Builders of standby power cabinets and light electric vehicles stack cells face to face in clamped modules. They need a prismatic lithium-ion battery cell that stores energy cheaply, stays sealed for ten years without service, and fails safely. Aluminium busbars are laser welded to its two terminals. A cooling plate lies under its flat bottom, and a gas duct runs over its top. The module's electronics limit voltage, current and temperature.

The maker is a cell factory with its own press and moulding shops. One line runs 6,000 hours a year, with no hand work in its cycle. Its press can thin a wall by no more than a quarter.

| Need | Target or limit |
|---|---|
| Volume | 3,000,000 a year |
| Making cost | US$15 or less |
| Energy | 190 Wh or more |
| Current | 66 A continuous; 180 A for 10 s |
| Warming at 66 A | 15 K or less above the cooling plate |
| Space, terminals and insulation included | 150 long × 41 thick × 107 mm high |
| Mass | 1.45 kg or less |
| Terminals | centres 105 mm apart on the long axis; each 400 mm² or more of flat weld face; level within 0.3 mm |
| Module clamp | 3 kN, spread over both broad faces |
| Gas release | once, at 0.6 to 1.0 MPa, through 150 mm² or more; the duct's oval mouth, 31 × 20 mm at mid-top, stays free |
| Outside short, 2.5 kA at one cell's voltage | broken within 0.5 s |
| Insulation | no bare metal but the terminals towards neighbours; 2 mm or more along the surface from terminal to case |
| Surroundings | −20 to 55 °C; ten years sealed |
| Transport | UN 38.3 |

# The design

## What the numbers ask

500 cells an hour means one every 7.2 s. That rules out slow or hand-fitted steps.

The cost aim points to lithium iron phosphate (LFP), which needs no nickel or cobalt. At 3.2 V, 190 Wh is 59 Ah.

The worst loads are these:
- **Gas.** 1.0 MPa on 146.5 × 38.5 mm lifts the lid with 5.6 kN.
- **Clamp.** 3 kN on 148 × 102 mm is 0.2 MPa.
- **Current.** 66 A steadily, 180 A in pulses, 2.5 kA in a short.

## Layouts weighed

| Choice | Taken | Rejected, and why |
|---|---|---|
| Electrodes | two flat-wound rolls | Stacked sheets: a 35 mm pack needs about 110 cathode sheets every 7.2 s. One thick roll: its round ends waste twice the area, and its tab pack is twice as thick to weld |
| Case | drawn aluminium can, one welded lid | Tube with two welded ends: a second long seam, next to the cooling plate. Pouch: no firm seat for terminals or vent |
| Terminal seal | rubber ring squeezed by a riveted post | Glass seal: firing softens the work-hardened lid |
| Negative terminal | copper inside, aluminium outside | All copper: its busbar weld becomes a brittle copper-aluminium joint |
| Vent | separate thin disc | Score in the lid: a 2 mm plate would have to be thinned to about a tenth of a millimetre |

## Filling 38.5 mm of can

The can is 148 × 40 mm outside. Its floor is 1 mm and its walls are 0.75 mm, the full quarter of thinning that the press allows.

Each roll has 27 turns of cathode between 28 of anode, so graphite faces every cathode face. About 7.5 m × 85 mm × 2 faces × 2.6 mAh/cm² gives 33 Ah a roll, 66 Ah in all.

Taped and wrapped, the pair is 35.2 mm thick. That leaves 3.3 mm for an estimated 2.5 mm of swelling. One more turn in each roll would leave only 2.0 mm.

The anode overhangs the cathode by 1.5 mm at each edge, and the separator overhangs the anode by as much. Under the lid, a moulded insulator stops the rolls with five feet, 0.4 mm above them. A spacer keeps them off the can's bottom radius.

## A seal that riveting can't crush

Each post carries a 2.2 mm ring up against the lid. The terminal block lands on the post's metal shoulder. Less the tray's floor and the lid, the shoulder's height leaves the ring 1.6 mm: 27% squeeze. The riveting force goes through that 40 mm² shoulder and not through plastic. Afterwards the ring's springback holds the block down on its plastic tray.

The block sits in a rectangular tray, keyed 0.4 mm into the lid, so it can't turn. On the negative post, copper meets aluminium above the ring, away from electrolyte.

Small grooves in the insulator's boss let helium reach the ring, so the leak test finds a missing one.

## Carrying 66 A, and the 2.5 kA short

Both connectors are 1.2 mm plate. The copper one forks round the fill port; its two arms give 20 mm², or 3.3 A/mm² at 66 A.

The aluminium one narrows to a neck 4 mm wide and 6 mm long, 4.8 mm². At 180 A (37.5 A/mm²) so short a neck runs only about 1 K hotter than its ends: ρJ²L²/8k = 0.8 K. At 2.5 kA it would melt in about 0.15 s if it kept all its heat. But its ends draw heat off: by the same formula, with cold metal's resistivity, it runs only about 0.8 K × (2500/180)² = 154 K above them. Resistivity rises with heat, which widens that gap, but the ends must still warm up well before the neck can melt. A break within 0.5 s isn't shown. Slits keep its heat from post and tabs. A moulded shield holds the two halves apart and catches the melt.

## Letting gas out

The disc has 0.12 mm of metal left under a racetrack score, broken by an 8 mm hinge that keeps the flap. It should open near 0.8 MPa; this too needs testing. A slotted guard, 3.1 mm above the rolls, keeps the way open with about 320 mm² of slots.

## Pieces and how they are made

| Pieces | Material | Process | What it asks |
|---|---|---|---|
| Can | aluminium 3003-H14 | drawn and ironed | round corners, no undercut |
| Lid, fill cap | aluminium 3003-H14 | stamped; lid coined | shallow seats |
| Burst disc | aluminium 1050-H14, then annealed | stamped and scored | a step between rim and middle |
| Blocks, positive connector | aluminium 1050-H14 | stamped | round corners, no burrs |
| Negative connector | copper ETP | stamped | the same |
| Positive post | aluminium 1050-H14 | cold headed | soft metal for riveting |
| Negative post | copper ETP foot, aluminium 1050-H14 top | headed, friction welded, turned | stock left for turning |
| Trays, fuse shield | PPS-GF40 | injection moulded | straight pull |
| Lower insulator | PP | injection moulded | hollow feet, even walls, draft |
| Ring; fill plug | FKM; EPDM rubber | compression moulded | parting line off the sealing faces |
| Electrodes, separator | coated aluminium and copper foil; porous PE | wound, pressed flat | dry room |
| Wrap, spacer | PP | die cut | flat blanks |
| Outer and vent films, roll tape | polyester film | die cut | flat blanks |
| Weld tape | polyimide film | die cut | flat blanks |
| Pad, top patch | PC V0 | die cut | webs over 3 mm |

Foils, separator film, adhesive sheet, lacquer and electrolyte are bought. Stamping, heading and die cutting keep piece costs down.

## From lid to sealed cell

1. Weld the disc to the lid.
2. Mould the shield on the positive connector. Weld connectors to posts and add the rings.
3. Fit lower insulator and trays to the lid, pass the posts up, add the blocks, rivet, weld and leak test.
4. Wind and tape the rolls. Weld their tabs while the rolls lie open, tape the welds, and fold the rolls together.
5. Wrap them, melting the wrap to the insulator's rails. Put the spacer in the can, insert the core and weld the seam.
6. Bake, fill, charge once, plug, weld the cap and leak test.
7. Lacquer the can's corners. Add outer film, bottom pad, vent film and top patch.

## Verdict on each target

- **Volume:** to be tested. 15 m of cathode every 7.2 s is 2.1 m/s, so several winders must feed the line.
- **Cost:** not costed; materials, line time and scrap must be added up against US$15 before release. LFP, stamped metal and die-cut insulation serve it. The can's oversize blank works against it: about half may become scrap.
- **Energy:** met, 66 Ah × 3.2 V = 211 Wh against 190 Wh.
- **Current:** to be tested. The connectors' densest section outside the fuse neck is its tongue, 66 A / 13.2 mm² = 5.0 A/mm².
- **Warming:** to be tested. At an estimated 0.7 mΩ the loss is 3 W; the bottom pad adds about 1.3 K.
- **Space:** met, 148.6 × 40.2 × 105.6 mm within 150 × 41 × 107 mm.
- **Mass:** met, 1.29 kg of the 1.45 kg allowed.
- **Terminals:** pitch met at 105 mm; flat face met at about 540 mm² each, where 400 mm² is asked. Level to be tested after riveting.
- **Clamp:** to be tested. The thin broad faces may bow in until the rolls back them. Narrow walls and floor alone, 300 mm², would see 10 MPa. A 0.75 mm wall buckles across 40 mm near 22 MPa, but the corner radii load it off-centre. That bending must be calculated too; if the wall would fold, the can needs a thicker blank.
- **Gas release:** pressure to be tested. The flap frees about 245 mm² if it folds right back. The duct's mouth is free of all but a thin film, which blows off. At 1.0 MPa the lid, as a hinged strip, would see 0.75 × (38.5/2)² = 278 MPa, beyond its yield. It will dome for good, and the can's narrow walls will bulge; the seam must survive that. Before release, a test with the disc blanked off and the broad faces clamped as in the module must show it holding above 1.0 MPa, or hot gas could burst out sideways; if it tears, the lid must be thickened.
- **Short:** not shown, and to be tested. First the heating of neck, tongue and arms together must be worked out over the 0.5 s; if it is too slow, the neck must be made longer or narrower. The neck is meant to break one cell's voltage, not a whole pack's; the pack needs its own fuse.
- **Insulation:** surface path outside the seal met as drawn; cover to be tested. The path is 2.5 mm over the tray's wall. In the closed hole under the tray, the tray's collar parts the 10 mm post from the 14.5 mm lid hole by (14.3 − 10.2)/2 = 2.05 mm; a 12 mm hole would leave only 0.8 mm. With 0.05 mm to spare, the collar's moulding tolerances must keep 2 mm, or the lid's hole and the collar must grow. The film's folds leave the bottom corners open for about 3 mm, and slivers at the top corners, so a station before wrapping coats the can's corners with UV-cured lacquer. A voltage test must show that it leaves no gaps. The patch carries the code itself, because a code window and slots would show about 200 mm² of bare lid. Slits of 0.3 mm round the vent film and 0.4 mm round the trays still show lid, facing up. The case floats electrically, so the module must not let these spots touch metal.
- **Surroundings and ten years:** to be tested, chiefly the rings in electrolyte and the trays under the rings' steady pull.
- **UN 38.3:** to be tested. The feet and the tabs' slack loops are there for its vibration and shock.

design.py (build123d, millimetres) builds the pieces and their assembly, and ends with product, the parts list, where each made piece names the folder of its shop programs. Its other words: joins: how the copies of a body hold; order: each copy with the way it comes from, and how far; set: formed after fitting; part_of: the larger machine; in_place: wound, tied or threaded where it sits; yearly: how many are made in a year; spec: the ratings, loads, sizes and flows of such a product; fills: oil, gas, sand, potting or vacuum in a vessel, not drawn.

FILE: design.py
"""Prismatic LFP cell, 3.2 V 66 Ah: two wound rolls in a drawn can, under a welded lid with riveted terminals."""
from collections import namedtuple

from build123d import *


# Case
WIDTH, THICK, HEIGHT = 148, 40, 102
CORNER, HEEL = 3, 2  # outside radii of the upright and the bottom edges
FLOOR, WALL = 1, 0.75  # the walls are ironed down from the floor's thickness
RIM_T, RIM_R = 1, 0.4  # the lid's rim lies on the can and is welded from the side
CAN_H = HEIGHT - RIM_T
LID_T, LEAD_IN = 2, 0.4
FIT, PIN_PLAY, PLAY, ROOM = 0.03, 0.1, 0.15, 0.4  # a side: at seams and keys, round pins, loose, clear
SEAT_DEPTH = 0.4  # keys each tray to the lid

# Terminals: flat weld faces for aluminium busbars
BLOCK_X, POST_X = 52.5, 54.5
BLOCK_L, BLOCK_W, BLOCK_T, BLOCK_R, BLOCK_EDGE = 26, 25, 2.5, 1.5, 0.3
TRAY_WALL, TRAY_FLOOR, TRAY_H = 0.9, 0.9, 2
SINK_D, HEAD_DROP = 9.8, 0.3  # the rivet head stays under the weld face
DISH_D, DISH_DEPTH, PIT_D, PIT_DEPTH = 6.5, 0.3, 1.4, 0.7
POST_D, NECK_D, FLANGE_D, FLANGE_T = 10, 7, 23.5, 1.5
LID_HOLE, COLLAR_H = 14.5, 0.5  # the collar keeps 2 mm of surface between post and lid
RING_D, RING_BORE, RING_T, RING_ROOM, SLEEVE_H = 18, 9.8, 2.2, 21, 0.5
BOSS_D, BOSS_H = 24.5, 0.3  # the flange holds the lower insulator by this boss
SINK_DEPTH = (SINK_D - NECK_D) / 2

# Vent
VENT_L, VENT_W = 28.5, 17.5
DISC_LEDGE, DISC_STEP, SCORE_INSET, SCORE_W = 1.3, 0.4, 2.5, 0.5
CREASE_END, CREASE_Y, CREASE_DEPTH = (8, 4.5), 0.5, 0.1  # two shallow arcs across the flap
DISC_T, DISC_LAP, DISC_SEAT = 0.36, 2, 0.5
SCORE_LEFT, HINGE_L = 0.12, 8  # annealed, it bursts at about 0.8 MPa

# Fill port, under the patch
FILL_X, FILL_D, FILL_WELL_D = -27, 3, 5.5
CAP_D, CAP_T, DIMPLE_D, DIMPLE_H = 10, 0.5, 4, 0.3
PLUG_D, PLUG_HEAD_D, PLUG_HEAD_T, PLUG_TIP = 3.7, 4.8, 0.5, 1
FILL_WELL = DIMPLE_H + PLAY + PLUG_HEAD_T  # below the cap's seat

# Outer insulation
FILM, ADHESIVE, PAD_T, PATCH_T = 0.1, 0.02, 0.5, 0.3
PAD_INSET, PATCH_INSET = 0.2, 0.7
TUCK = 2.5  # the film is folded onto the lid, under the patch
LAP, EAR_W, EAR_H, RELIEF = 12, 30, 24.5, 1  # folds on the narrow sides
VENT_RIM, BLOCK_RIM, WINDOW_R = 1.25, 1.3, 2.8  # the patch's windows, round vent and blocks
OUTER_FILM = (WIDTH + 2 * ADHESIVE, THICK + 2 * ADHESIVE, FILM + HEIGHT - RIM_R, HEEL)

# Rolls: 2 x 7.5 m of cathode, coated both sides at 2.6 mAh/cm2, hold 66.5 Ah
# As wound they fill 91.5% of the can's thickness, which leaves 3.3 for wetting, charge and age
TURNS, CORE, ROLL_L = 27, 0.4, 144
AL_FOIL, LFP_COAT, CATHODE_W = 0.015, 0.075, 85
CU_FOIL, GRAPHITE_COAT, ANODE_W = 0.01, 0.055, 88
SEPARATOR_T, SEPARATOR_W = 0.012, 91
OVERRUN = 10  # of the anode past each end of the cathode
# Separator opens and closes each roll; the anode has one turn more than the cathode, so it lies on both its faces
Strip = namedtuple("Strip", "thick width foil turns short")
SEPARATOR = Strip(SEPARATOR_T, SEPARATOR_W, None, range(TURNS + 3), 0)
ANODE = Strip(CU_FOIL + 2 * GRAPHITE_COAT, ANODE_W, CU_FOIL, range(1, TURNS + 2), 0)
CATHODE = Strip(AL_FOIL + 2 * LFP_COAT, CATHODE_W, AL_FOIL, range(1, TURNS + 1), OVERRUN)
LAYERS = [SEPARATOR, ANODE, SEPARATOR, CATHODE]  # from the inside out
ROLL_T = CORE + 2 * sum(strip.thick * len(strip.turns) for strip in LAYERS)
ROLL_FLAT = ROLL_L - ROLL_T
TAB_X, TAB_W, TAB_GATHER = 29, 24, 0.25  # the tabs draw together to a quarter of their spread
TAB_FOLD, TAB_LOOP = 8, 1.6  # reach and height of the tabs' slack loop
TAPE_T, ROLL_TAPE_L, ROLL_TAPE_W = 0.05, 80, 30
WELD_TAPE_L, WELD_TAPE_W, WELD_TAPE_Y = TAB_W + 2, 7, 12.3
PACK_T = 2 * (ROLL_T + TAPE_T)

# Round the rolls
LOWER_T, WELL_WALL, WELL_R, DRAFT = 1.3, 1, 1.4, 2  # lower insulator
FOOT_X, FOOT_L, FOOT_W, MID_FOOT_W = 69, 5, 10, 16
RAIL_L, RAIL_DRAFT, RIB_L, RIB_PITCH = 130, 0.5, 7, 22
PEG_D, PEG_H, PEGS = 3, 0.5, [(-22, 12), (22, -12)]  # locate it in the lid
GAS_SLOT, GAS_SLOT_X = 4, (5.5, 11)
CUP_D, CUP_HOLE, CUP_CIRCLE, CUP_HOLES = 14, 2.5, 8, 6
GROOVE_W, GROOVE_DEPTH = 1, 0.2  # let helium reach the ring in the leak test
LINK_T, LINK_R, LINK_END = 1.2, 2, 65  # connectors
LINK_W, LINK_TIP = PACK_T - 2 * (WELL_WALL + PLAY), TAB_X - TAB_W / 2
FORK_W = 16  # clears the fill cup
FUSE_X, FUSE_L, FUSE_W = 35, 6, 4
TONGUE_W, SLIT, SLIT_X, SLIT_R = 11, 1.5, 43, 0.6  # keep the fuse's heat from post and tabs
SHIELD_L, SHIELD_W, SHIELD_WALL, SHIELD_R = 12, 16.5, 0.9, 1
WRAP_H, WRAP_HEEL = 98, 0.15
SPACER_T = 0.5

# Heights above the floor
Z_CAN = PAD_T + FILM
Z_TOP = Z_CAN + HEIGHT
Z_LID = Z_TOP - LID_T
Z_TRAY = Z_TOP - SEAT_DEPTH
Z_BLOCK = Z_TRAY + TRAY_FLOOR
Z_FLANGE = Z_LID - LOWER_T - BOSS_H
Z_LINK = Z_FLANGE - FLANGE_T - LINK_T
Z_WRAP = Z_CAN + FLOOR + SPACER_T
Z_ROLL = Z_WRAP + FILM
RAIL_H = Z_LID - Z_LINK
FOOT_H = Z_LID - Z_ROLL - SEPARATOR_W - ROOM

# Posts, from the flange's sealing face
SHOULDER = Z_BLOCK - Z_FLANGE  # the block is riveted down on it, which sets the ring's squeeze
BOND = Z_TRAY - COLLAR_H / 2 - Z_FLANGE  # copper meets aluminium in the tray's collar, on the dry side
POST_FOOT = [(0, -FLANGE_T - LINK_T), (POST_D / 2, -FLANGE_T - LINK_T), (POST_D / 2, -FLANGE_T),
             (FLANGE_D / 2, -FLANGE_T), (FLANGE_D / 2, 0), (POST_D / 2, 0)]  # spigot and flange


def plan(inset):
    """The can's outline, set in."""
    with BuildSketch() as outline:
        RectangleRounded(WIDTH - 2 * inset, THICK - 2 * inset, CORNER - inset)
    return outline.sketch


def block_plan(margin):
    with BuildSketch() as outline:
        RectangleRounded(BLOCK_L + 2 * margin, BLOCK_W + 2 * margin, BLOCK_R + margin)
    return outline.sketch


def vent_plan(margin):
    with BuildSketch() as outline:
        SlotOverall(VENT_L + 2 * margin, VENT_W + 2 * margin)
    return outline.sketch


def can_form(inset, bottom, top=CAN_H):
    """The solid inside the can's outer face, set in."""
    with BuildPart() as form:
        with BuildSketch(Plane.XY.offset(bottom)):
            add(plan(inset))
        extrude(amount=top - bottom)
        fillet(form.edges().group_by(Axis.Z)[0], HEEL - inset)
    return form.part


def make_can():
    with BuildPart() as can:
        add(can_form(0, 0))
        add(can_form(WALL, FLOOR), mode=Mode.SUBTRACT)
    return can.part


def lid_form():
    """The lid before it is pierced: a plug for the can's mouth, and coined seats for trays, burst disc, pegs and fill cap."""
    with BuildPart() as lid:
        extrude(plan(WALL + FIT), LID_T)
        chamfer(lid.edges().group_by(Axis.Z)[0], LEAD_IN)
        extrude(Pos(Z=LID_T) * plan(0), -RIM_T)
        fillet(lid.edges().group_by(Axis.Z)[-1], RIM_R)
        with BuildSketch(Plane.XY.offset(LID_T)):
            with Locations((-BLOCK_X, 0), (BLOCK_X, 0)):
                add(block_plan(TRAY_WALL + 2 * FIT))
        extrude(amount=-SEAT_DEPTH, mode=Mode.SUBTRACT)
        extrude(vent_plan(DISC_LAP + FIT), DISC_SEAT, mode=Mode.SUBTRACT)
        with Locations(PEGS):
            Hole(PEG_D / 2 + PIN_PLAY, PEG_H + PIN_PLAY)
        with Locations((FILL_X, 0, LID_T)):
            Hole(CAP_D / 2 + FIT, CAP_T)
        for z, mode in ((0, Mode.ADD), (LID_T - CAP_T, Mode.SUBTRACT)):
            with Locations((FILL_X, 0, z - FILL_WELL / 2)):
                Cone(FILL_WELL_D / 2, FILL_WELL_D / 2 + FILL_WELL, FILL_WELL, mode=mode)
    return lid.part


def make_lid():
    with BuildPart() as lid:
        add(lid_form())
        with Locations((-POST_X, 0), (POST_X, 0)):
            Hole(LID_HOLE / 2)
        with Locations((FILL_X, 0)):
            Hole(FILL_D / 2)
        extrude(vent_plan(0), LID_T, mode=Mode.SUBTRACT)
    return lid.part


def membrane():
    """The step that raises the burst disc's middle above its rim."""
    with BuildPart() as step:
        extrude(vent_plan(-DISC_LEDGE), DISC_STEP, taper=45)
    return step.part


def score():
    """A racetrack groove, broken on one side by the hinge, and the creases within it."""
    face = Plane((0, 0, DISC_STEP + DISC_T), (1, 0, 0), (0, 0, -1))
    x, y = CREASE_END
    with BuildPart() as groove:
        with BuildSketch(face):
            add(vent_plan(SCORE_W / 2 - SCORE_INSET))
            add(vent_plan(-SCORE_W / 2 - SCORE_INSET), mode=Mode.SUBTRACT)
            Rectangle(HINGE_L, VENT_W, align=(Align.CENTER, Align.MIN), mode=Mode.SUBTRACT)
        extrude(amount=DISC_T - SCORE_LEFT, taper=30)
        with BuildSketch(face):
            for side in (-1, 1):
                SlotArc(Edge.make_three_point_arc((-x, side * y), (0, side * CREASE_Y), (x, side * y)), SCORE_W)
        extrude(amount=CREASE_DEPTH)
    return groove.part


def make_burst_disc():
    with BuildPart() as disc:
        extrude(vent_plan(DISC_LAP), DISC_T)
        add(Pos(Z=DISC_T) * membrane())
        add([membrane(), score()], mode=Mode.SUBTRACT)
    return disc.part


def make_vent_film():
    with BuildPart() as film:
        extrude(vent_plan(VENT_RIM - 2 * PLAY), FILM)
    return film.part


def make_terminal_block():
    with BuildPart() as block:
        extrude(block_plan(0), BLOCK_T)
        fillet(block.edges().group_by(Axis.Z)[-1], BLOCK_EDGE)
        with Locations((POST_X - BLOCK_X, 0, BLOCK_T)):
            CounterSinkHole(NECK_D / 2, SINK_D / 2, counter_sink_angle=90)
    return block.part


def make_upper_insulator():
    with BuildPart() as tray:
        extrude(block_plan(FIT + TRAY_WALL), TRAY_H)
        extrude(Pos(Z=TRAY_FLOOR) * block_plan(FIT), TRAY_H, mode=Mode.SUBTRACT)
        with Locations((POST_X - BLOCK_X, 0, -COLLAR_H / 2)):
            Cylinder(LID_HOLE / 2 - PIN_PLAY, COLLAR_H)
            Hole(POST_D / 2 + PIN_PLAY)
    return tray.part


def make_positive_post():
    """A stepped rivet, as set."""
    face = Z_BLOCK + BLOCK_T - Z_FLANGE
    top = face - HEAD_DROP
    dish = top - DISH_DEPTH
    with BuildPart() as post:
        with BuildSketch(Plane.XZ):
            Polygon(*POST_FOOT, (POST_D / 2, SHOULDER), (NECK_D / 2, SHOULDER), (NECK_D / 2, face - SINK_DEPTH),
                    (SINK_D / 2 - HEAD_DROP, top), (DISH_D / 2, top), (DISH_D / 2 - DISH_DEPTH, dish),
                    (PIT_D / 2, dish), (0, dish - PIT_DEPTH), align=None)
        revolve(axis=Axis.Z)
    return post.part


def make_negative_post():
    return split(make_positive_post(), Plane.XY.offset(BOND), Keep.BOTTOM)


def make_negative_rivet():
    return split(make_positive_post(), Plane.XY.offset(BOND), Keep.TOP)


def make_seal_ring():
    """At its free size; it grips the post, its tapered sleeve finds the lid's hole, and the flange squeezes it by 27%."""
    with BuildPart() as ring:
        with BuildSketch():
            Circle(RING_D / 2)
        extrude(amount=RING_T)
        with Locations((0, 0, RING_T + SLEEVE_H / 2)):
            Cone(LID_HOLE / 2, LID_HOLE / 2 - SLEEVE_H, SLEEVE_H)
        Hole(RING_BORE / 2)
    return ring.part


def wells(inset):
    """What hangs under the lower insulator, set in: fill cup, vent guard, and five feet that keep the rolls down."""
    with BuildPart() as cups:
        with BuildSketch():
            add(vent_plan(ROOM + WELL_WALL - inset))
            with Locations((FILL_X, 0)):
                Circle(CUP_D / 2 - inset)
        extrude(amount=RAIL_H - inset, taper=DRAFT)
        fillet(cups.edges().group_by(Axis.Z)[-1], WELL_R - inset)
        with BuildSketch():
            SlotOverall(MID_FOOT_W - 2 * inset, FOOT_L - 2 * inset, rotation=90)
            with GridLocations(2 * FOOT_X, ROLL_T, 2, 2):
                SlotOverall(FOOT_W - 2 * inset, FOOT_L - 2 * inset, rotation=90)
        extrude(amount=FOOT_H - inset, taper=DRAFT)
        fillet(cups.edges().group_by(Axis.Z)[-1], WELL_R - inset)
    return Rot(X=180) * cups.part


def make_lower_insulator():
    with BuildPart() as lower:
        with BuildSketch():
            RectangleRounded(ROLL_L, PACK_T, CORNER)
        extrude(amount=-LOWER_T)
        with BuildSketch():  # rails keep the connectors from turning, and carry the wrap
            with GridLocations(0, PACK_T - WELL_WALL, 1, 2):
                Rectangle(RAIL_L, WELL_WALL)
        extrude(amount=-RAIL_H, taper=RAIL_DRAFT)
        with BuildSketch():  # ribs back the connectors on each side of the tab welds
            with Locations((-TAB_X, 0), (TAB_X, 0)), GridLocations(RIB_PITCH, PACK_T - WELL_WALL - RIB_L, 2, 2):
                Rectangle(WELL_WALL, RIB_L)
        extrude(amount=LINK_T - RAIL_H)
        with Locations(PEGS):
            Cylinder(PEG_D / 2, PEG_H, align=(Align.CENTER, Align.CENTER, Align.MIN))
        add(wells(0))
        add(wells(WELL_WALL), mode=Mode.SUBTRACT)
        with Locations((-POST_X, 0, -LOWER_T - BOSS_H), (POST_X, 0, -LOWER_T - BOSS_H)):
            Cylinder(BOSS_D / 2, BOSS_H, align=(Align.CENTER, Align.CENTER, Align.MIN))
            Hole(RING_ROOM / 2)
            Box(GROOVE_W, BOSS_D, 2 * GROOVE_DEPTH, mode=Mode.SUBTRACT)
        with BuildSketch(Plane.XY.offset(-LOWER_T)):  # gas slots through the guard's floor and sides
            with Locations([(side * x, 0) for x in GAS_SLOT_X for side in (-1, 1)]):
                Rectangle(GAS_SLOT, LINK_W)
        extrude(amount=-RAIL_H, mode=Mode.SUBTRACT)
        with Locations((FILL_X, 0)), PolarLocations(CUP_CIRCLE / 2, CUP_HOLES):  # the cup's middle breaks the jet
            Hole(CUP_HOLE / 2)
    return lower.part


def make_fill_plug():
    """At its free size; the fill hole squeezes its shank."""
    with BuildPart() as plug:
        with BuildSketch(Plane.XZ):
            Polygon((0, -LID_T - PLUG_TIP), (FILL_D / 3, -LID_T - PLUG_TIP), (PLUG_D / 2, -LID_T), (PLUG_D / 2, 0),
                    (PLUG_HEAD_D / 2, 0), (PLUG_HEAD_D / 2, PLUG_HEAD_T), (0, PLUG_HEAD_T), align=None)
        revolve(axis=Axis.Z)
    return plug.part


def make_fill_cap():
    """It lies flush in its seat; the dimple gives as the seam shrinks."""
    with BuildPart() as cap:
        with BuildSketch():
            Circle(CAP_D / 2)
        extrude(amount=CAP_T)
        for z, mode in ((CAP_T, Mode.ADD), (0, Mode.SUBTRACT)):
            with Locations((0, 0, z + DIMPLE_H / 2)):
                Cone(DIMPLE_D / 2 + DIMPLE_H, DIMPLE_D / 2, DIMPLE_H, mode=mode)
    return cap.part


def connector(corners):
    """A plate with rounded corners (x, y, radius); the origin is on the post's axis."""
    with BuildPart() as link:
        with BuildSketch() as flat:
            Polygon(*[(x, y) for x, y, _ in corners], align=None)
            for x, y, radius in corners:
                fillet(flat.vertices().sort_by_distance((x, y))[0], radius)
        extrude(amount=LINK_T)
        Hole(POST_D / 2 + FIT)
    return link.part


def link_outline(side=(), tip=()):
    half = [(LINK_END, LINK_W / 2, LINK_R), *side, (LINK_TIP, LINK_W / 2, LINK_R), *tip]
    return [[x - POST_X, way * y, radius] for way in (1, -1) for x, y, radius in half[::way]]


def positive_outline():
    """Two slits part the tabs' arms from a tongue on the post, and widen to leave the fuse at its end."""
    near, far, arm = FUSE_X + FUSE_L / 2, FUSE_X - FUSE_L / 2, TONGUE_W + 2 * SLIT
    slit = [(SLIT_X, LINK_W), (SLIT_X, TONGUE_W), (near, TONGUE_W), (near, FUSE_W),
            (far, FUSE_W), (far, arm), (SLIT_X - SLIT, arm), (SLIT_X - SLIT, LINK_W)]
    return link_outline(side=[(x, width / 2, SLIT_R) for x, width in slit])


def negative_outline():
    """A fork with one arm for each roll."""
    return link_outline(tip=[(LINK_TIP, FORK_W / 2, LINK_R), (FORK_W / 2 - FILL_X, FORK_W / 2, CUP_D / 2)])


def make_positive_connector():
    return connector(positive_outline())


def make_negative_connector():
    return connector(negative_outline())


def make_fuse_shield():
    """Moulded round the fuse: it ties tongue and arms together, and its trough catches the melt."""
    with BuildPart() as shield:
        with BuildSketch(Plane((FUSE_X - POST_X, 0, -SHIELD_WALL))):
            RectangleRounded(SHIELD_L, SHIELD_W, SHIELD_R)
        extrude(amount=LINK_T + 2 * SHIELD_WALL)
        with BuildSketch(Plane((FUSE_X - POST_X, 0, 0))):
            Rectangle(FUSE_L, TONGUE_W)
        extrude(amount=LINK_T + SHIELD_WALL, mode=Mode.SUBTRACT)
        add(make_positive_connector(), mode=Mode.SUBTRACT)
    return shield.part


def depths(strip):
    """From the roll's middle to the inner face of each turn of an electrode."""
    layer = LAYERS.index(strip)
    return [CORE / 2 + sum(under.thick for k, under in enumerate(LAYERS) for n in under.turns if (n, k) < (turn, layer))
            for turn in strip.turns]


def first_turn(strip):
    # On the mandrel, an electrode's first turn is a closed lap
    with BuildSketch() as lap:
        SlotCenterToCenter(ROLL_FLAT, 2 * (depths(strip)[0] + strip.thick))
        SlotCenterToCenter(ROLL_FLAT, 2 * depths(strip)[0], mode=Mode.SUBTRACT)
    return lap.sketch


def spiral(strip):
    """The further turns of an electrode, wound flat."""
    x, edges, ends = ROLL_FLAT / 2, [], []
    for face in (0, strip.thick):
        points = [Vector(u * x, v * (y + face)) for y in depths(strip)[1:] for u, v in ((-1, 1), (1, 1), (1, -1), (-1, -1))]
        points[0].X = points[-1].X = strip.short - x
        for n, (a, b) in enumerate(zip(points, points[1:])):
            edges.append(Edge.make_tangent_arc(a, (a.X, 0), b) if n % 2 else Edge.make_line(a, b))
        ends.append((points[0], points[-1]))
    return Face(Wire(edges + [Edge.make_line(*end) for end in zip(*ends)]))


def electrode(strip, tab_x, side):
    """A coated strip with a bare tab on each turn; the tabs gather to a pack, which loops out and back under the connector."""
    pack, low = len(strip.turns) * strip.foil, Z_LINK - Z_ROLL - TAB_LOOP
    with BuildPart() as foil:
        with BuildSketch(Plane.XY.offset(SEPARATOR_W / 2)):
            add([first_turn(strip), spiral(strip)])
        extrude(amount=strip.width / 2, both=True)
        with BuildSketch(Plane((tab_x, 0, 0), (0, side, 0), (side, 0, 0))):
            with Locations((0, low + TAB_LOOP / 2)):
                SlotOverall(2 * TAB_FOLD, TAB_LOOP)
                SlotOverall(2 * (TAB_FOLD - pack), TAB_LOOP - 2 * pack, mode=Mode.SUBTRACT)
            split(bisect_by=Plane.YZ)
            for depth in depths(strip):
                y = depth + strip.thick / 2
                with BuildLine():
                    Polyline((y, strip.width), (y, SEPARATOR_W + ROOM), (y * TAB_GATHER, low + pack / 2))
                    offset(amount=strip.foil, side=Side.LEFT, kind=Kind.INTERSECTION)
                make_face()
        extrude(amount=TAB_W / 2, both=True)
    return foil.part


def make_front_cathode():
    return electrode(CATHODE, TAB_X, side=-1)


def make_rear_cathode():
    return electrode(CATHODE, TAB_X, side=1)


def make_front_anode():
    return electrode(ANODE, -TAB_X, side=-1)


def make_rear_anode():
    return electrode(ANODE, -TAB_X, side=1)


def make_separator():
    """Both films of a roll: they run between the electrodes, and close on each other ahead of them and behind."""
    with BuildPart() as films:
        with BuildSketch():
            SlotCenterToCenter(ROLL_FLAT, ROLL_T)
            SlotCenterToCenter(ROLL_FLAT, CORE, mode=Mode.SUBTRACT)
            add([spiral(ANODE), spiral(CATHODE)], mode=Mode.SUBTRACT)
        extrude(amount=SEPARATOR_W)
        for strip in (ANODE, CATHODE):
            extrude(Pos(Z=(SEPARATOR_W - strip.width) / 2) * first_turn(strip), SEPARATOR_W, mode=Mode.SUBTRACT)
    return films.part


def make_roll_tape():
    with BuildPart() as tape:
        with BuildSketch():
            Rectangle(ROLL_TAPE_W, ROLL_TAPE_L)
        extrude(amount=TAPE_T)
    return tape.part


def make_weld_tape():
    with BuildPart() as tape:
        with BuildSketch():
            Rectangle(WELD_TAPE_L, WELD_TAPE_W)
        extrude(amount=TAPE_T)
    return tape.part


def channel(plane, span, leg, radius, length):
    """Film folded to a U, with its back on the plane's x axis; span and radius are inside sizes."""
    with BuildPart() as fold:
        with BuildSketch(plane):
            with Locations((0, leg)):
                RectangleRounded(span + 2 * FILM, 2 * leg, radius + FILM)
                RectangleRounded(span, 2 * (leg - FILM), radius, mode=Mode.SUBTRACT)
                Rectangle(2 * span, 2 * leg, align=(Align.CENTER, Align.MIN), mode=Mode.SUBTRACT)
        extrude(amount=length / 2, both=True)
    return fold.part


def envelope(length, thick, height, heel):
    """One sheet under the bottom and up both faces; its flaps lap on the narrow sides, and two ears fold up over them."""
    flap_foot = heel + RELIEF
    with BuildPart() as film:
        add(channel(Plane.YZ, thick, height, heel, length - 2 * CORNER))
        for ply, side in enumerate((-1, 1)):
            face = Plane((0, side * (thick / 2 + FILM), (height + flap_foot) / 2), (-side, 0, 0), (0, 0, 1))
            add(channel(face, length + 2 * ply * FILM, (thick + LAP) / 2 + FILM, CORNER, height - flap_foot))
        add(channel(Plane.XZ, length + 4 * FILM, EAR_H, heel, EAR_W))
    return film.part


def make_roll_wrap():
    return envelope(ROLL_L, PACK_T, WRAP_H, WRAP_HEEL)


def make_outer_film():
    """It covers the lid's seam, and its straight edges are tucked over the rim."""
    length, thick, height, _ = OUTER_FILM
    top, half = height + RIM_R + FILM, thick / 2 - CORNER
    with BuildPart() as film:
        add(channel(Plane((0, 0, top), (0, -1, 0), (1, 0, 0)), thick, RIM_T, RIM_R, length - 2 * CORNER))
        for ply, side in enumerate((-1, 1)):
            end = Plane((0, side * half / 2, top), (1, 0, 0), (0, 1, 0))
            add(channel(end, length + 2 * ply * FILM, RIM_T, RIM_R, half))
        Box(length - 2 * TUCK, thick - 2 * TUCK, 2 * top, mode=Mode.SUBTRACT)
        add(envelope(*OUTER_FILM))
    return film.part


def make_bottom_spacer():
    with BuildPart() as spacer:
        extrude(plan(HEEL), SPACER_T)
    return spacer.part


def make_bottom_pad():
    with BuildPart() as pad:
        extrude(plan(PAD_INSET), PAD_T)
    return pad.part


def make_top_patch():
    """It lies on the film's tucks; its adhesive makes up the step to the lid."""
    with BuildPart() as patch:
        with BuildSketch():
            add(plan(PATCH_INSET))
            add(vent_plan(VENT_RIM), mode=Mode.SUBTRACT)
            with Locations((-BLOCK_X, 0), (BLOCK_X, 0)):
                RectangleRounded(BLOCK_L + 2 * BLOCK_RIM, BLOCK_W + 2 * BLOCK_RIM, WINDOW_R, mode=Mode.SUBTRACT)
        extrude(amount=PATCH_T)
    return patch.part


if __name__ == "__main__":
    block, tray, ring, weld_tape = make_terminal_block(), make_upper_insulator(), make_seal_ring(), make_weld_tape()
    separator = make_separator()
    front, rear = rolls = [Location((0, y, Z_ROLL)) for y in (-ROLL_T / 2, ROLL_T / 2)]
    assembly = Compound(children=[
        Location((0, 0, Z_CAN)) * make_can(),  # Can-1
        Location((0, 0, Z_LID)) * make_lid(),  # Lid-1
        Location((0, 0, Z_LID + DISC_SEAT - DISC_T)) * make_burst_disc(),  # Burst disc-1
        Location((0, 0, Z_TOP + ADHESIVE)) * make_vent_film(),  # Vent film-1
        Location((BLOCK_X, 0, Z_BLOCK)) * block,  # Terminal block-1
        Location((-BLOCK_X, 0, Z_BLOCK), 180) * block,  # Terminal block-2
        Location((BLOCK_X, 0, Z_TRAY)) * tray,  # Positive insulator-1
        Location((-BLOCK_X, 0, Z_TRAY), 180) * tray,  # Negative insulator-1
        Location((POST_X, 0, Z_FLANGE)) * make_positive_post(),  # Positive post-1
        Location((-POST_X, 0, Z_FLANGE)) * make_negative_post(),  # Negative post-1
        Location((-POST_X, 0, Z_FLANGE)) * make_negative_rivet(),  # Negative rivet-1
        *[Location((x, 0, Z_FLANGE)) * ring for x in (POST_X, -POST_X)],  # Seal ring
        Location((0, 0, Z_LID)) * make_lower_insulator(),  # Lower insulator-1
        Location((FILL_X, 0, Z_TOP - CAP_T - FILL_WELL)) * make_fill_plug(),  # Fill plug-1
        Location((FILL_X, 0, Z_TOP), (180, 0, 0)) * make_fill_cap(),  # Fill cap-1
        Location((POST_X, 0, Z_LINK)) * make_positive_connector(),  # Positive connector-1
        Location((POST_X, 0, Z_LINK)) * make_fuse_shield(),  # Fuse shield-1
        Location((-POST_X, 0, Z_LINK), 180) * make_negative_connector(),  # Negative connector-1
        front * make_front_cathode(),  # Front cathode-1
        rear * make_rear_cathode(),  # Rear cathode-1
        front * make_front_anode(),  # Front anode-1
        rear * make_rear_anode(),  # Rear anode-1
        *[roll * separator for roll in rolls],  # Separator
        *[Location((0, side * ROLL_T, Z_ROLL + SEPARATOR_W / 2), (-side * 90, 0, 0)) * make_roll_tape()
          for side in (-1, 1)],  # Roll tape
        *[Location((x, y, Z_LINK - len(strip.turns) * strip.foil - TAPE_T)) * weld_tape
          for x, strip in ((TAB_X, CATHODE), (-TAB_X, ANODE)) for y in (-WELD_TAPE_Y, WELD_TAPE_Y)],  # Weld tape
        Location((0, 0, Z_WRAP)) * make_roll_wrap(),  # Roll wrap-1
        Location((0, 0, Z_CAN + FLOOR)) * make_bottom_spacer(),  # Bottom spacer-1
        Location((0, 0, PAD_T)) * make_outer_film(),  # Outer film-1
        Location((0, 0, 0)) * make_bottom_pad(),  # Bottom pad-1
        Location((0, 0, Z_TOP + FILM)) * make_top_patch(),  # Top patch-1
    ])


def made(folder, material, finish):
    return {"folder": folder, "material": material, "finish": finish}


def put(way, travel, *copies):
    return {"put": list(copies), "from": way, "travel": travel}


def wind(roll, n, outside):
    return {"group": f"{roll} roll", "steps": [
        {"put": [f"Separator-{n}"]}, *[{"put": [f"{roll} {strip}-1"], "in_place": "wound"} for strip in ("anode", "cathode")],
        put(outside, 10, f"Roll tape-{n}")]}


ABOVE, BELOW, FRONT, REAR = [0, 0, 1], [0, 0, -1], [0, -1, 0], [0, 1, 0]
CASE_AL, PURE_AL = "aluminium 3003-H14", "aluminium 1050-H14"

product = {
    "name": "Prismatic lithium-ion cell, LFP 3.2 V 66 Ah",
    "yearly": 3000000,
    "part_of": "battery module",  # which clamps the cell and watches its voltage, current and temperature
    "pieces": {
        "Can": made("can", CASE_AL, "aluminium"),
        "Lid": made("lid", CASE_AL, "aluminium"),
        "Burst disc": made("burst_disc", PURE_AL, "aluminium"),
        "Vent film": made("vent_film", "polyester film", "clear"),
        "Terminal block": made("terminal_block", PURE_AL, "aluminium"),
        "Positive insulator": made("upper_insulator", "PPS-GF40", "#a89a68 plastic"),
        "Negative insulator": made("upper_insulator", "PPS-GF40", "black plastic"),
        "Positive post": {**made("positive_post", PURE_AL, "aluminium"), "set": True},
        "Negative post": made("negative_post", "copper ETP", "copper"),
        "Negative rivet": {**made("negative_rivet", PURE_AL, "aluminium"), "set": True},
        "Seal ring": made("seal_ring", "rubber FKM", "black rubber"),
        "Lower insulator": made("lower_insulator", "PP", "white plastic"),
        "Fill plug": made("fill_plug", "rubber EPDM", "black rubber"),
        "Fill cap": made("fill_cap", CASE_AL, "aluminium"),
        "Positive connector": made("positive_connector", PURE_AL, "aluminium"),
        "Fuse shield": made("fuse_shield", "PPS-GF40", "black plastic"),
        "Negative connector": made("negative_connector", "copper ETP", "copper"),
        "Front cathode": made("front_cathode", "aluminium winding", "aluminium"),  # foil coated with LFP
        "Rear cathode": made("rear_cathode", "aluminium winding", "aluminium"),  # foil coated with LFP
        "Front anode": made("front_anode", "copper winding", "copper"),  # foil coated with graphite
        "Rear anode": made("rear_anode", "copper winding", "copper"),  # foil coated with graphite
        "Separator": made("separator", "insulation winding", "white plastic"),  # porous PE
        "Roll tape": made("roll_tape", "polyester film", "green plastic"),
        "Weld tape": made("weld_tape", "polyimide film", "#c8861e plastic"),
        "Roll wrap": made("roll_wrap", "PP", "clear"),
        "Bottom spacer": made("bottom_spacer", "PP", "white plastic"),
        "Outer film": made("outer_film", "polyester film", "clear"),
        "Bottom pad": made("bottom_pad", "PC V0", "black plastic"),
        "Top patch": made("top_patch", "PC V0", "#33393a plastic"),
    },
    "joins": [
        # Laser welds
        ["Burst disc-1", "Lid-1", "weld"], ["Lid-1", "Can-1", "weld"], ["Fill cap-1", "Lid-1", "weld"],
        ["Positive connector-1", "Positive post-1", "weld"], ["Negative connector-1", "Negative post-1", "weld"],
        # A solid-state friction weld; the post is turned to size after it
        ["Negative rivet-1", "Negative post-1", "weld"],
        # Rivets, laser welded round their heads
        *[[post, f"Terminal block-{n}", join] for n, post in ((1, "Positive post-1"), (2, "Negative rivet-1"))
          for join in ("stake", "weld")],
        # Tabs: pressed to a pack by ultrasound, then laser welded while the rolls lie open
        *[[f"{roll} cathode-1", "Positive connector-1", "weld"] for roll in ("Front", "Rear")],
        *[[f"{roll} anode-1", "Negative connector-1", "weld"] for roll in ("Front", "Rear")],
        ["Fill plug-1", "Lid-1", "press"], ["Fuse shield-1", "Positive connector-1", "overmould"],
        ["Roll wrap-1", "Lower insulator-1", "weld"],  # hot-melt spots along the rails: the wrap carries the rolls
        # Self-adhesive tapes and films
        ["Weld tape-1", "Front cathode-1", "glue"], ["Weld tape-2", "Rear cathode-1", "glue"],
        ["Weld tape-3", "Front anode-1", "glue"], ["Weld tape-4", "Rear anode-1", "glue"],
        *[[f"Roll tape-{n}", f"Separator-{n}", "glue"] for n in (1, 2)],
        ["Outer film-1", "Can-1", "glue"], ["Bottom pad-1", "Outer film-1", "glue"],
        ["Vent film-1", "Lid-1", "glue"], ["Top patch-1", "Lid-1", "glue"], ["Top patch-1", "Outer film-1", "glue"],
    ],
    "order": [
        {"group": "positive pole", "steps": [
            {"put": ["Positive connector-1"]}, {"put": ["Fuse shield-1"], "in_place": "poured"},  # moulded on
            put(ABOVE, 10, "Positive post-1"), put(ABOVE, 15, "Seal ring-1")]},
        {"group": "negative pole", "steps": [
            {"put": ["Negative post-1"]}, put(ABOVE, 10, "Negative rivet-1"),
            put(BELOW, 10, "Negative connector-1"), put(ABOVE, 15, "Seal ring-2")]},
        wind("Front", 1, FRONT), wind("Rear", 2, REAR),
        {"group": "core", "steps": [
            {"put": ["Lid-1"]}, put(BELOW, 10, "Burst disc-1"), put(BELOW, 15, "Lower insulator-1"),
            put(ABOVE, 15, "Positive insulator-1", "Negative insulator-1"),  # their collars guide the posts in
            put(BELOW, 20, "@positive pole"), put(BELOW, 20, "@negative pole"),
            put(ABOVE, 15, "Terminal block-1", "Terminal block-2"),
            # The rolls are welded and taped lying open like wings, then folded together on their tabs
            put(FRONT, 30, "@Front roll"), put(REAR, 30, "@Rear roll"),
            *[{"put": [f"Weld tape-{n}"], "path": [[0, 0, -0.6], [0, y * WELD_TAPE_Y, 0], [x, 0, 0]]}
              for n, x, y in ((1, 60, 1), (2, 60, -1), (3, -60, 1), (4, -60, -1))],
            put(BELOW, 110, "Roll wrap-1")]},  # folded round the rolls, not slid on
        {"put": ["Can-1"]}, put(ABOVE, 110, "Bottom spacer-1"), put(ABOVE, 110, "@core"),
        put(ABOVE, 10, "Fill plug-1"), put(ABOVE, 10, "Fill cap-1"),  # after baking, filling and the forming charge
        {"put": ["Outer film-1"], "in_place": "wound"}, put(BELOW, 10, "Bottom pad-1"),  # wrapped on the can, its corners lacquered
        put(ABOVE, 10, "Vent film-1"), put(ABOVE, 10, "Top patch-1"),
    ],
    # The free part of a fill of 0.155 litres; the rest soaks into the rolls' pores
    "fills": [{"in": "Can-1", "of": "LiPF6 carbonate electrolyte", "litres": 0.02}],
    "spec": {
        "volts": 3.2, "amps": 66, "hz": 0, "ka": 2.5, "watts_lost": 3, "cooling": "conduction through the can",
        "grams": 1290,
        "size": [148.6, 40.2, Z_BLOCK + BLOCK_T],
        # Welded busbars and the module's bay, to the maker's own sizes
        "mates": [["Terminal block-1", "weld pad 26x25"], ["Terminal block-2", "weld pad 26x25"], ["Can-1", "prismatic 148x40x102"]],
        "loads": [{"on": "Can-1", "newtons": 3000, "way": way, "at": [0, -way[1] * THICK / 2, Z_CAN + HEIGHT / 2]}
                  for way in (FRONT, REAR)],  # the module's clamp presses evenly on both broad faces, not at points
    },
}
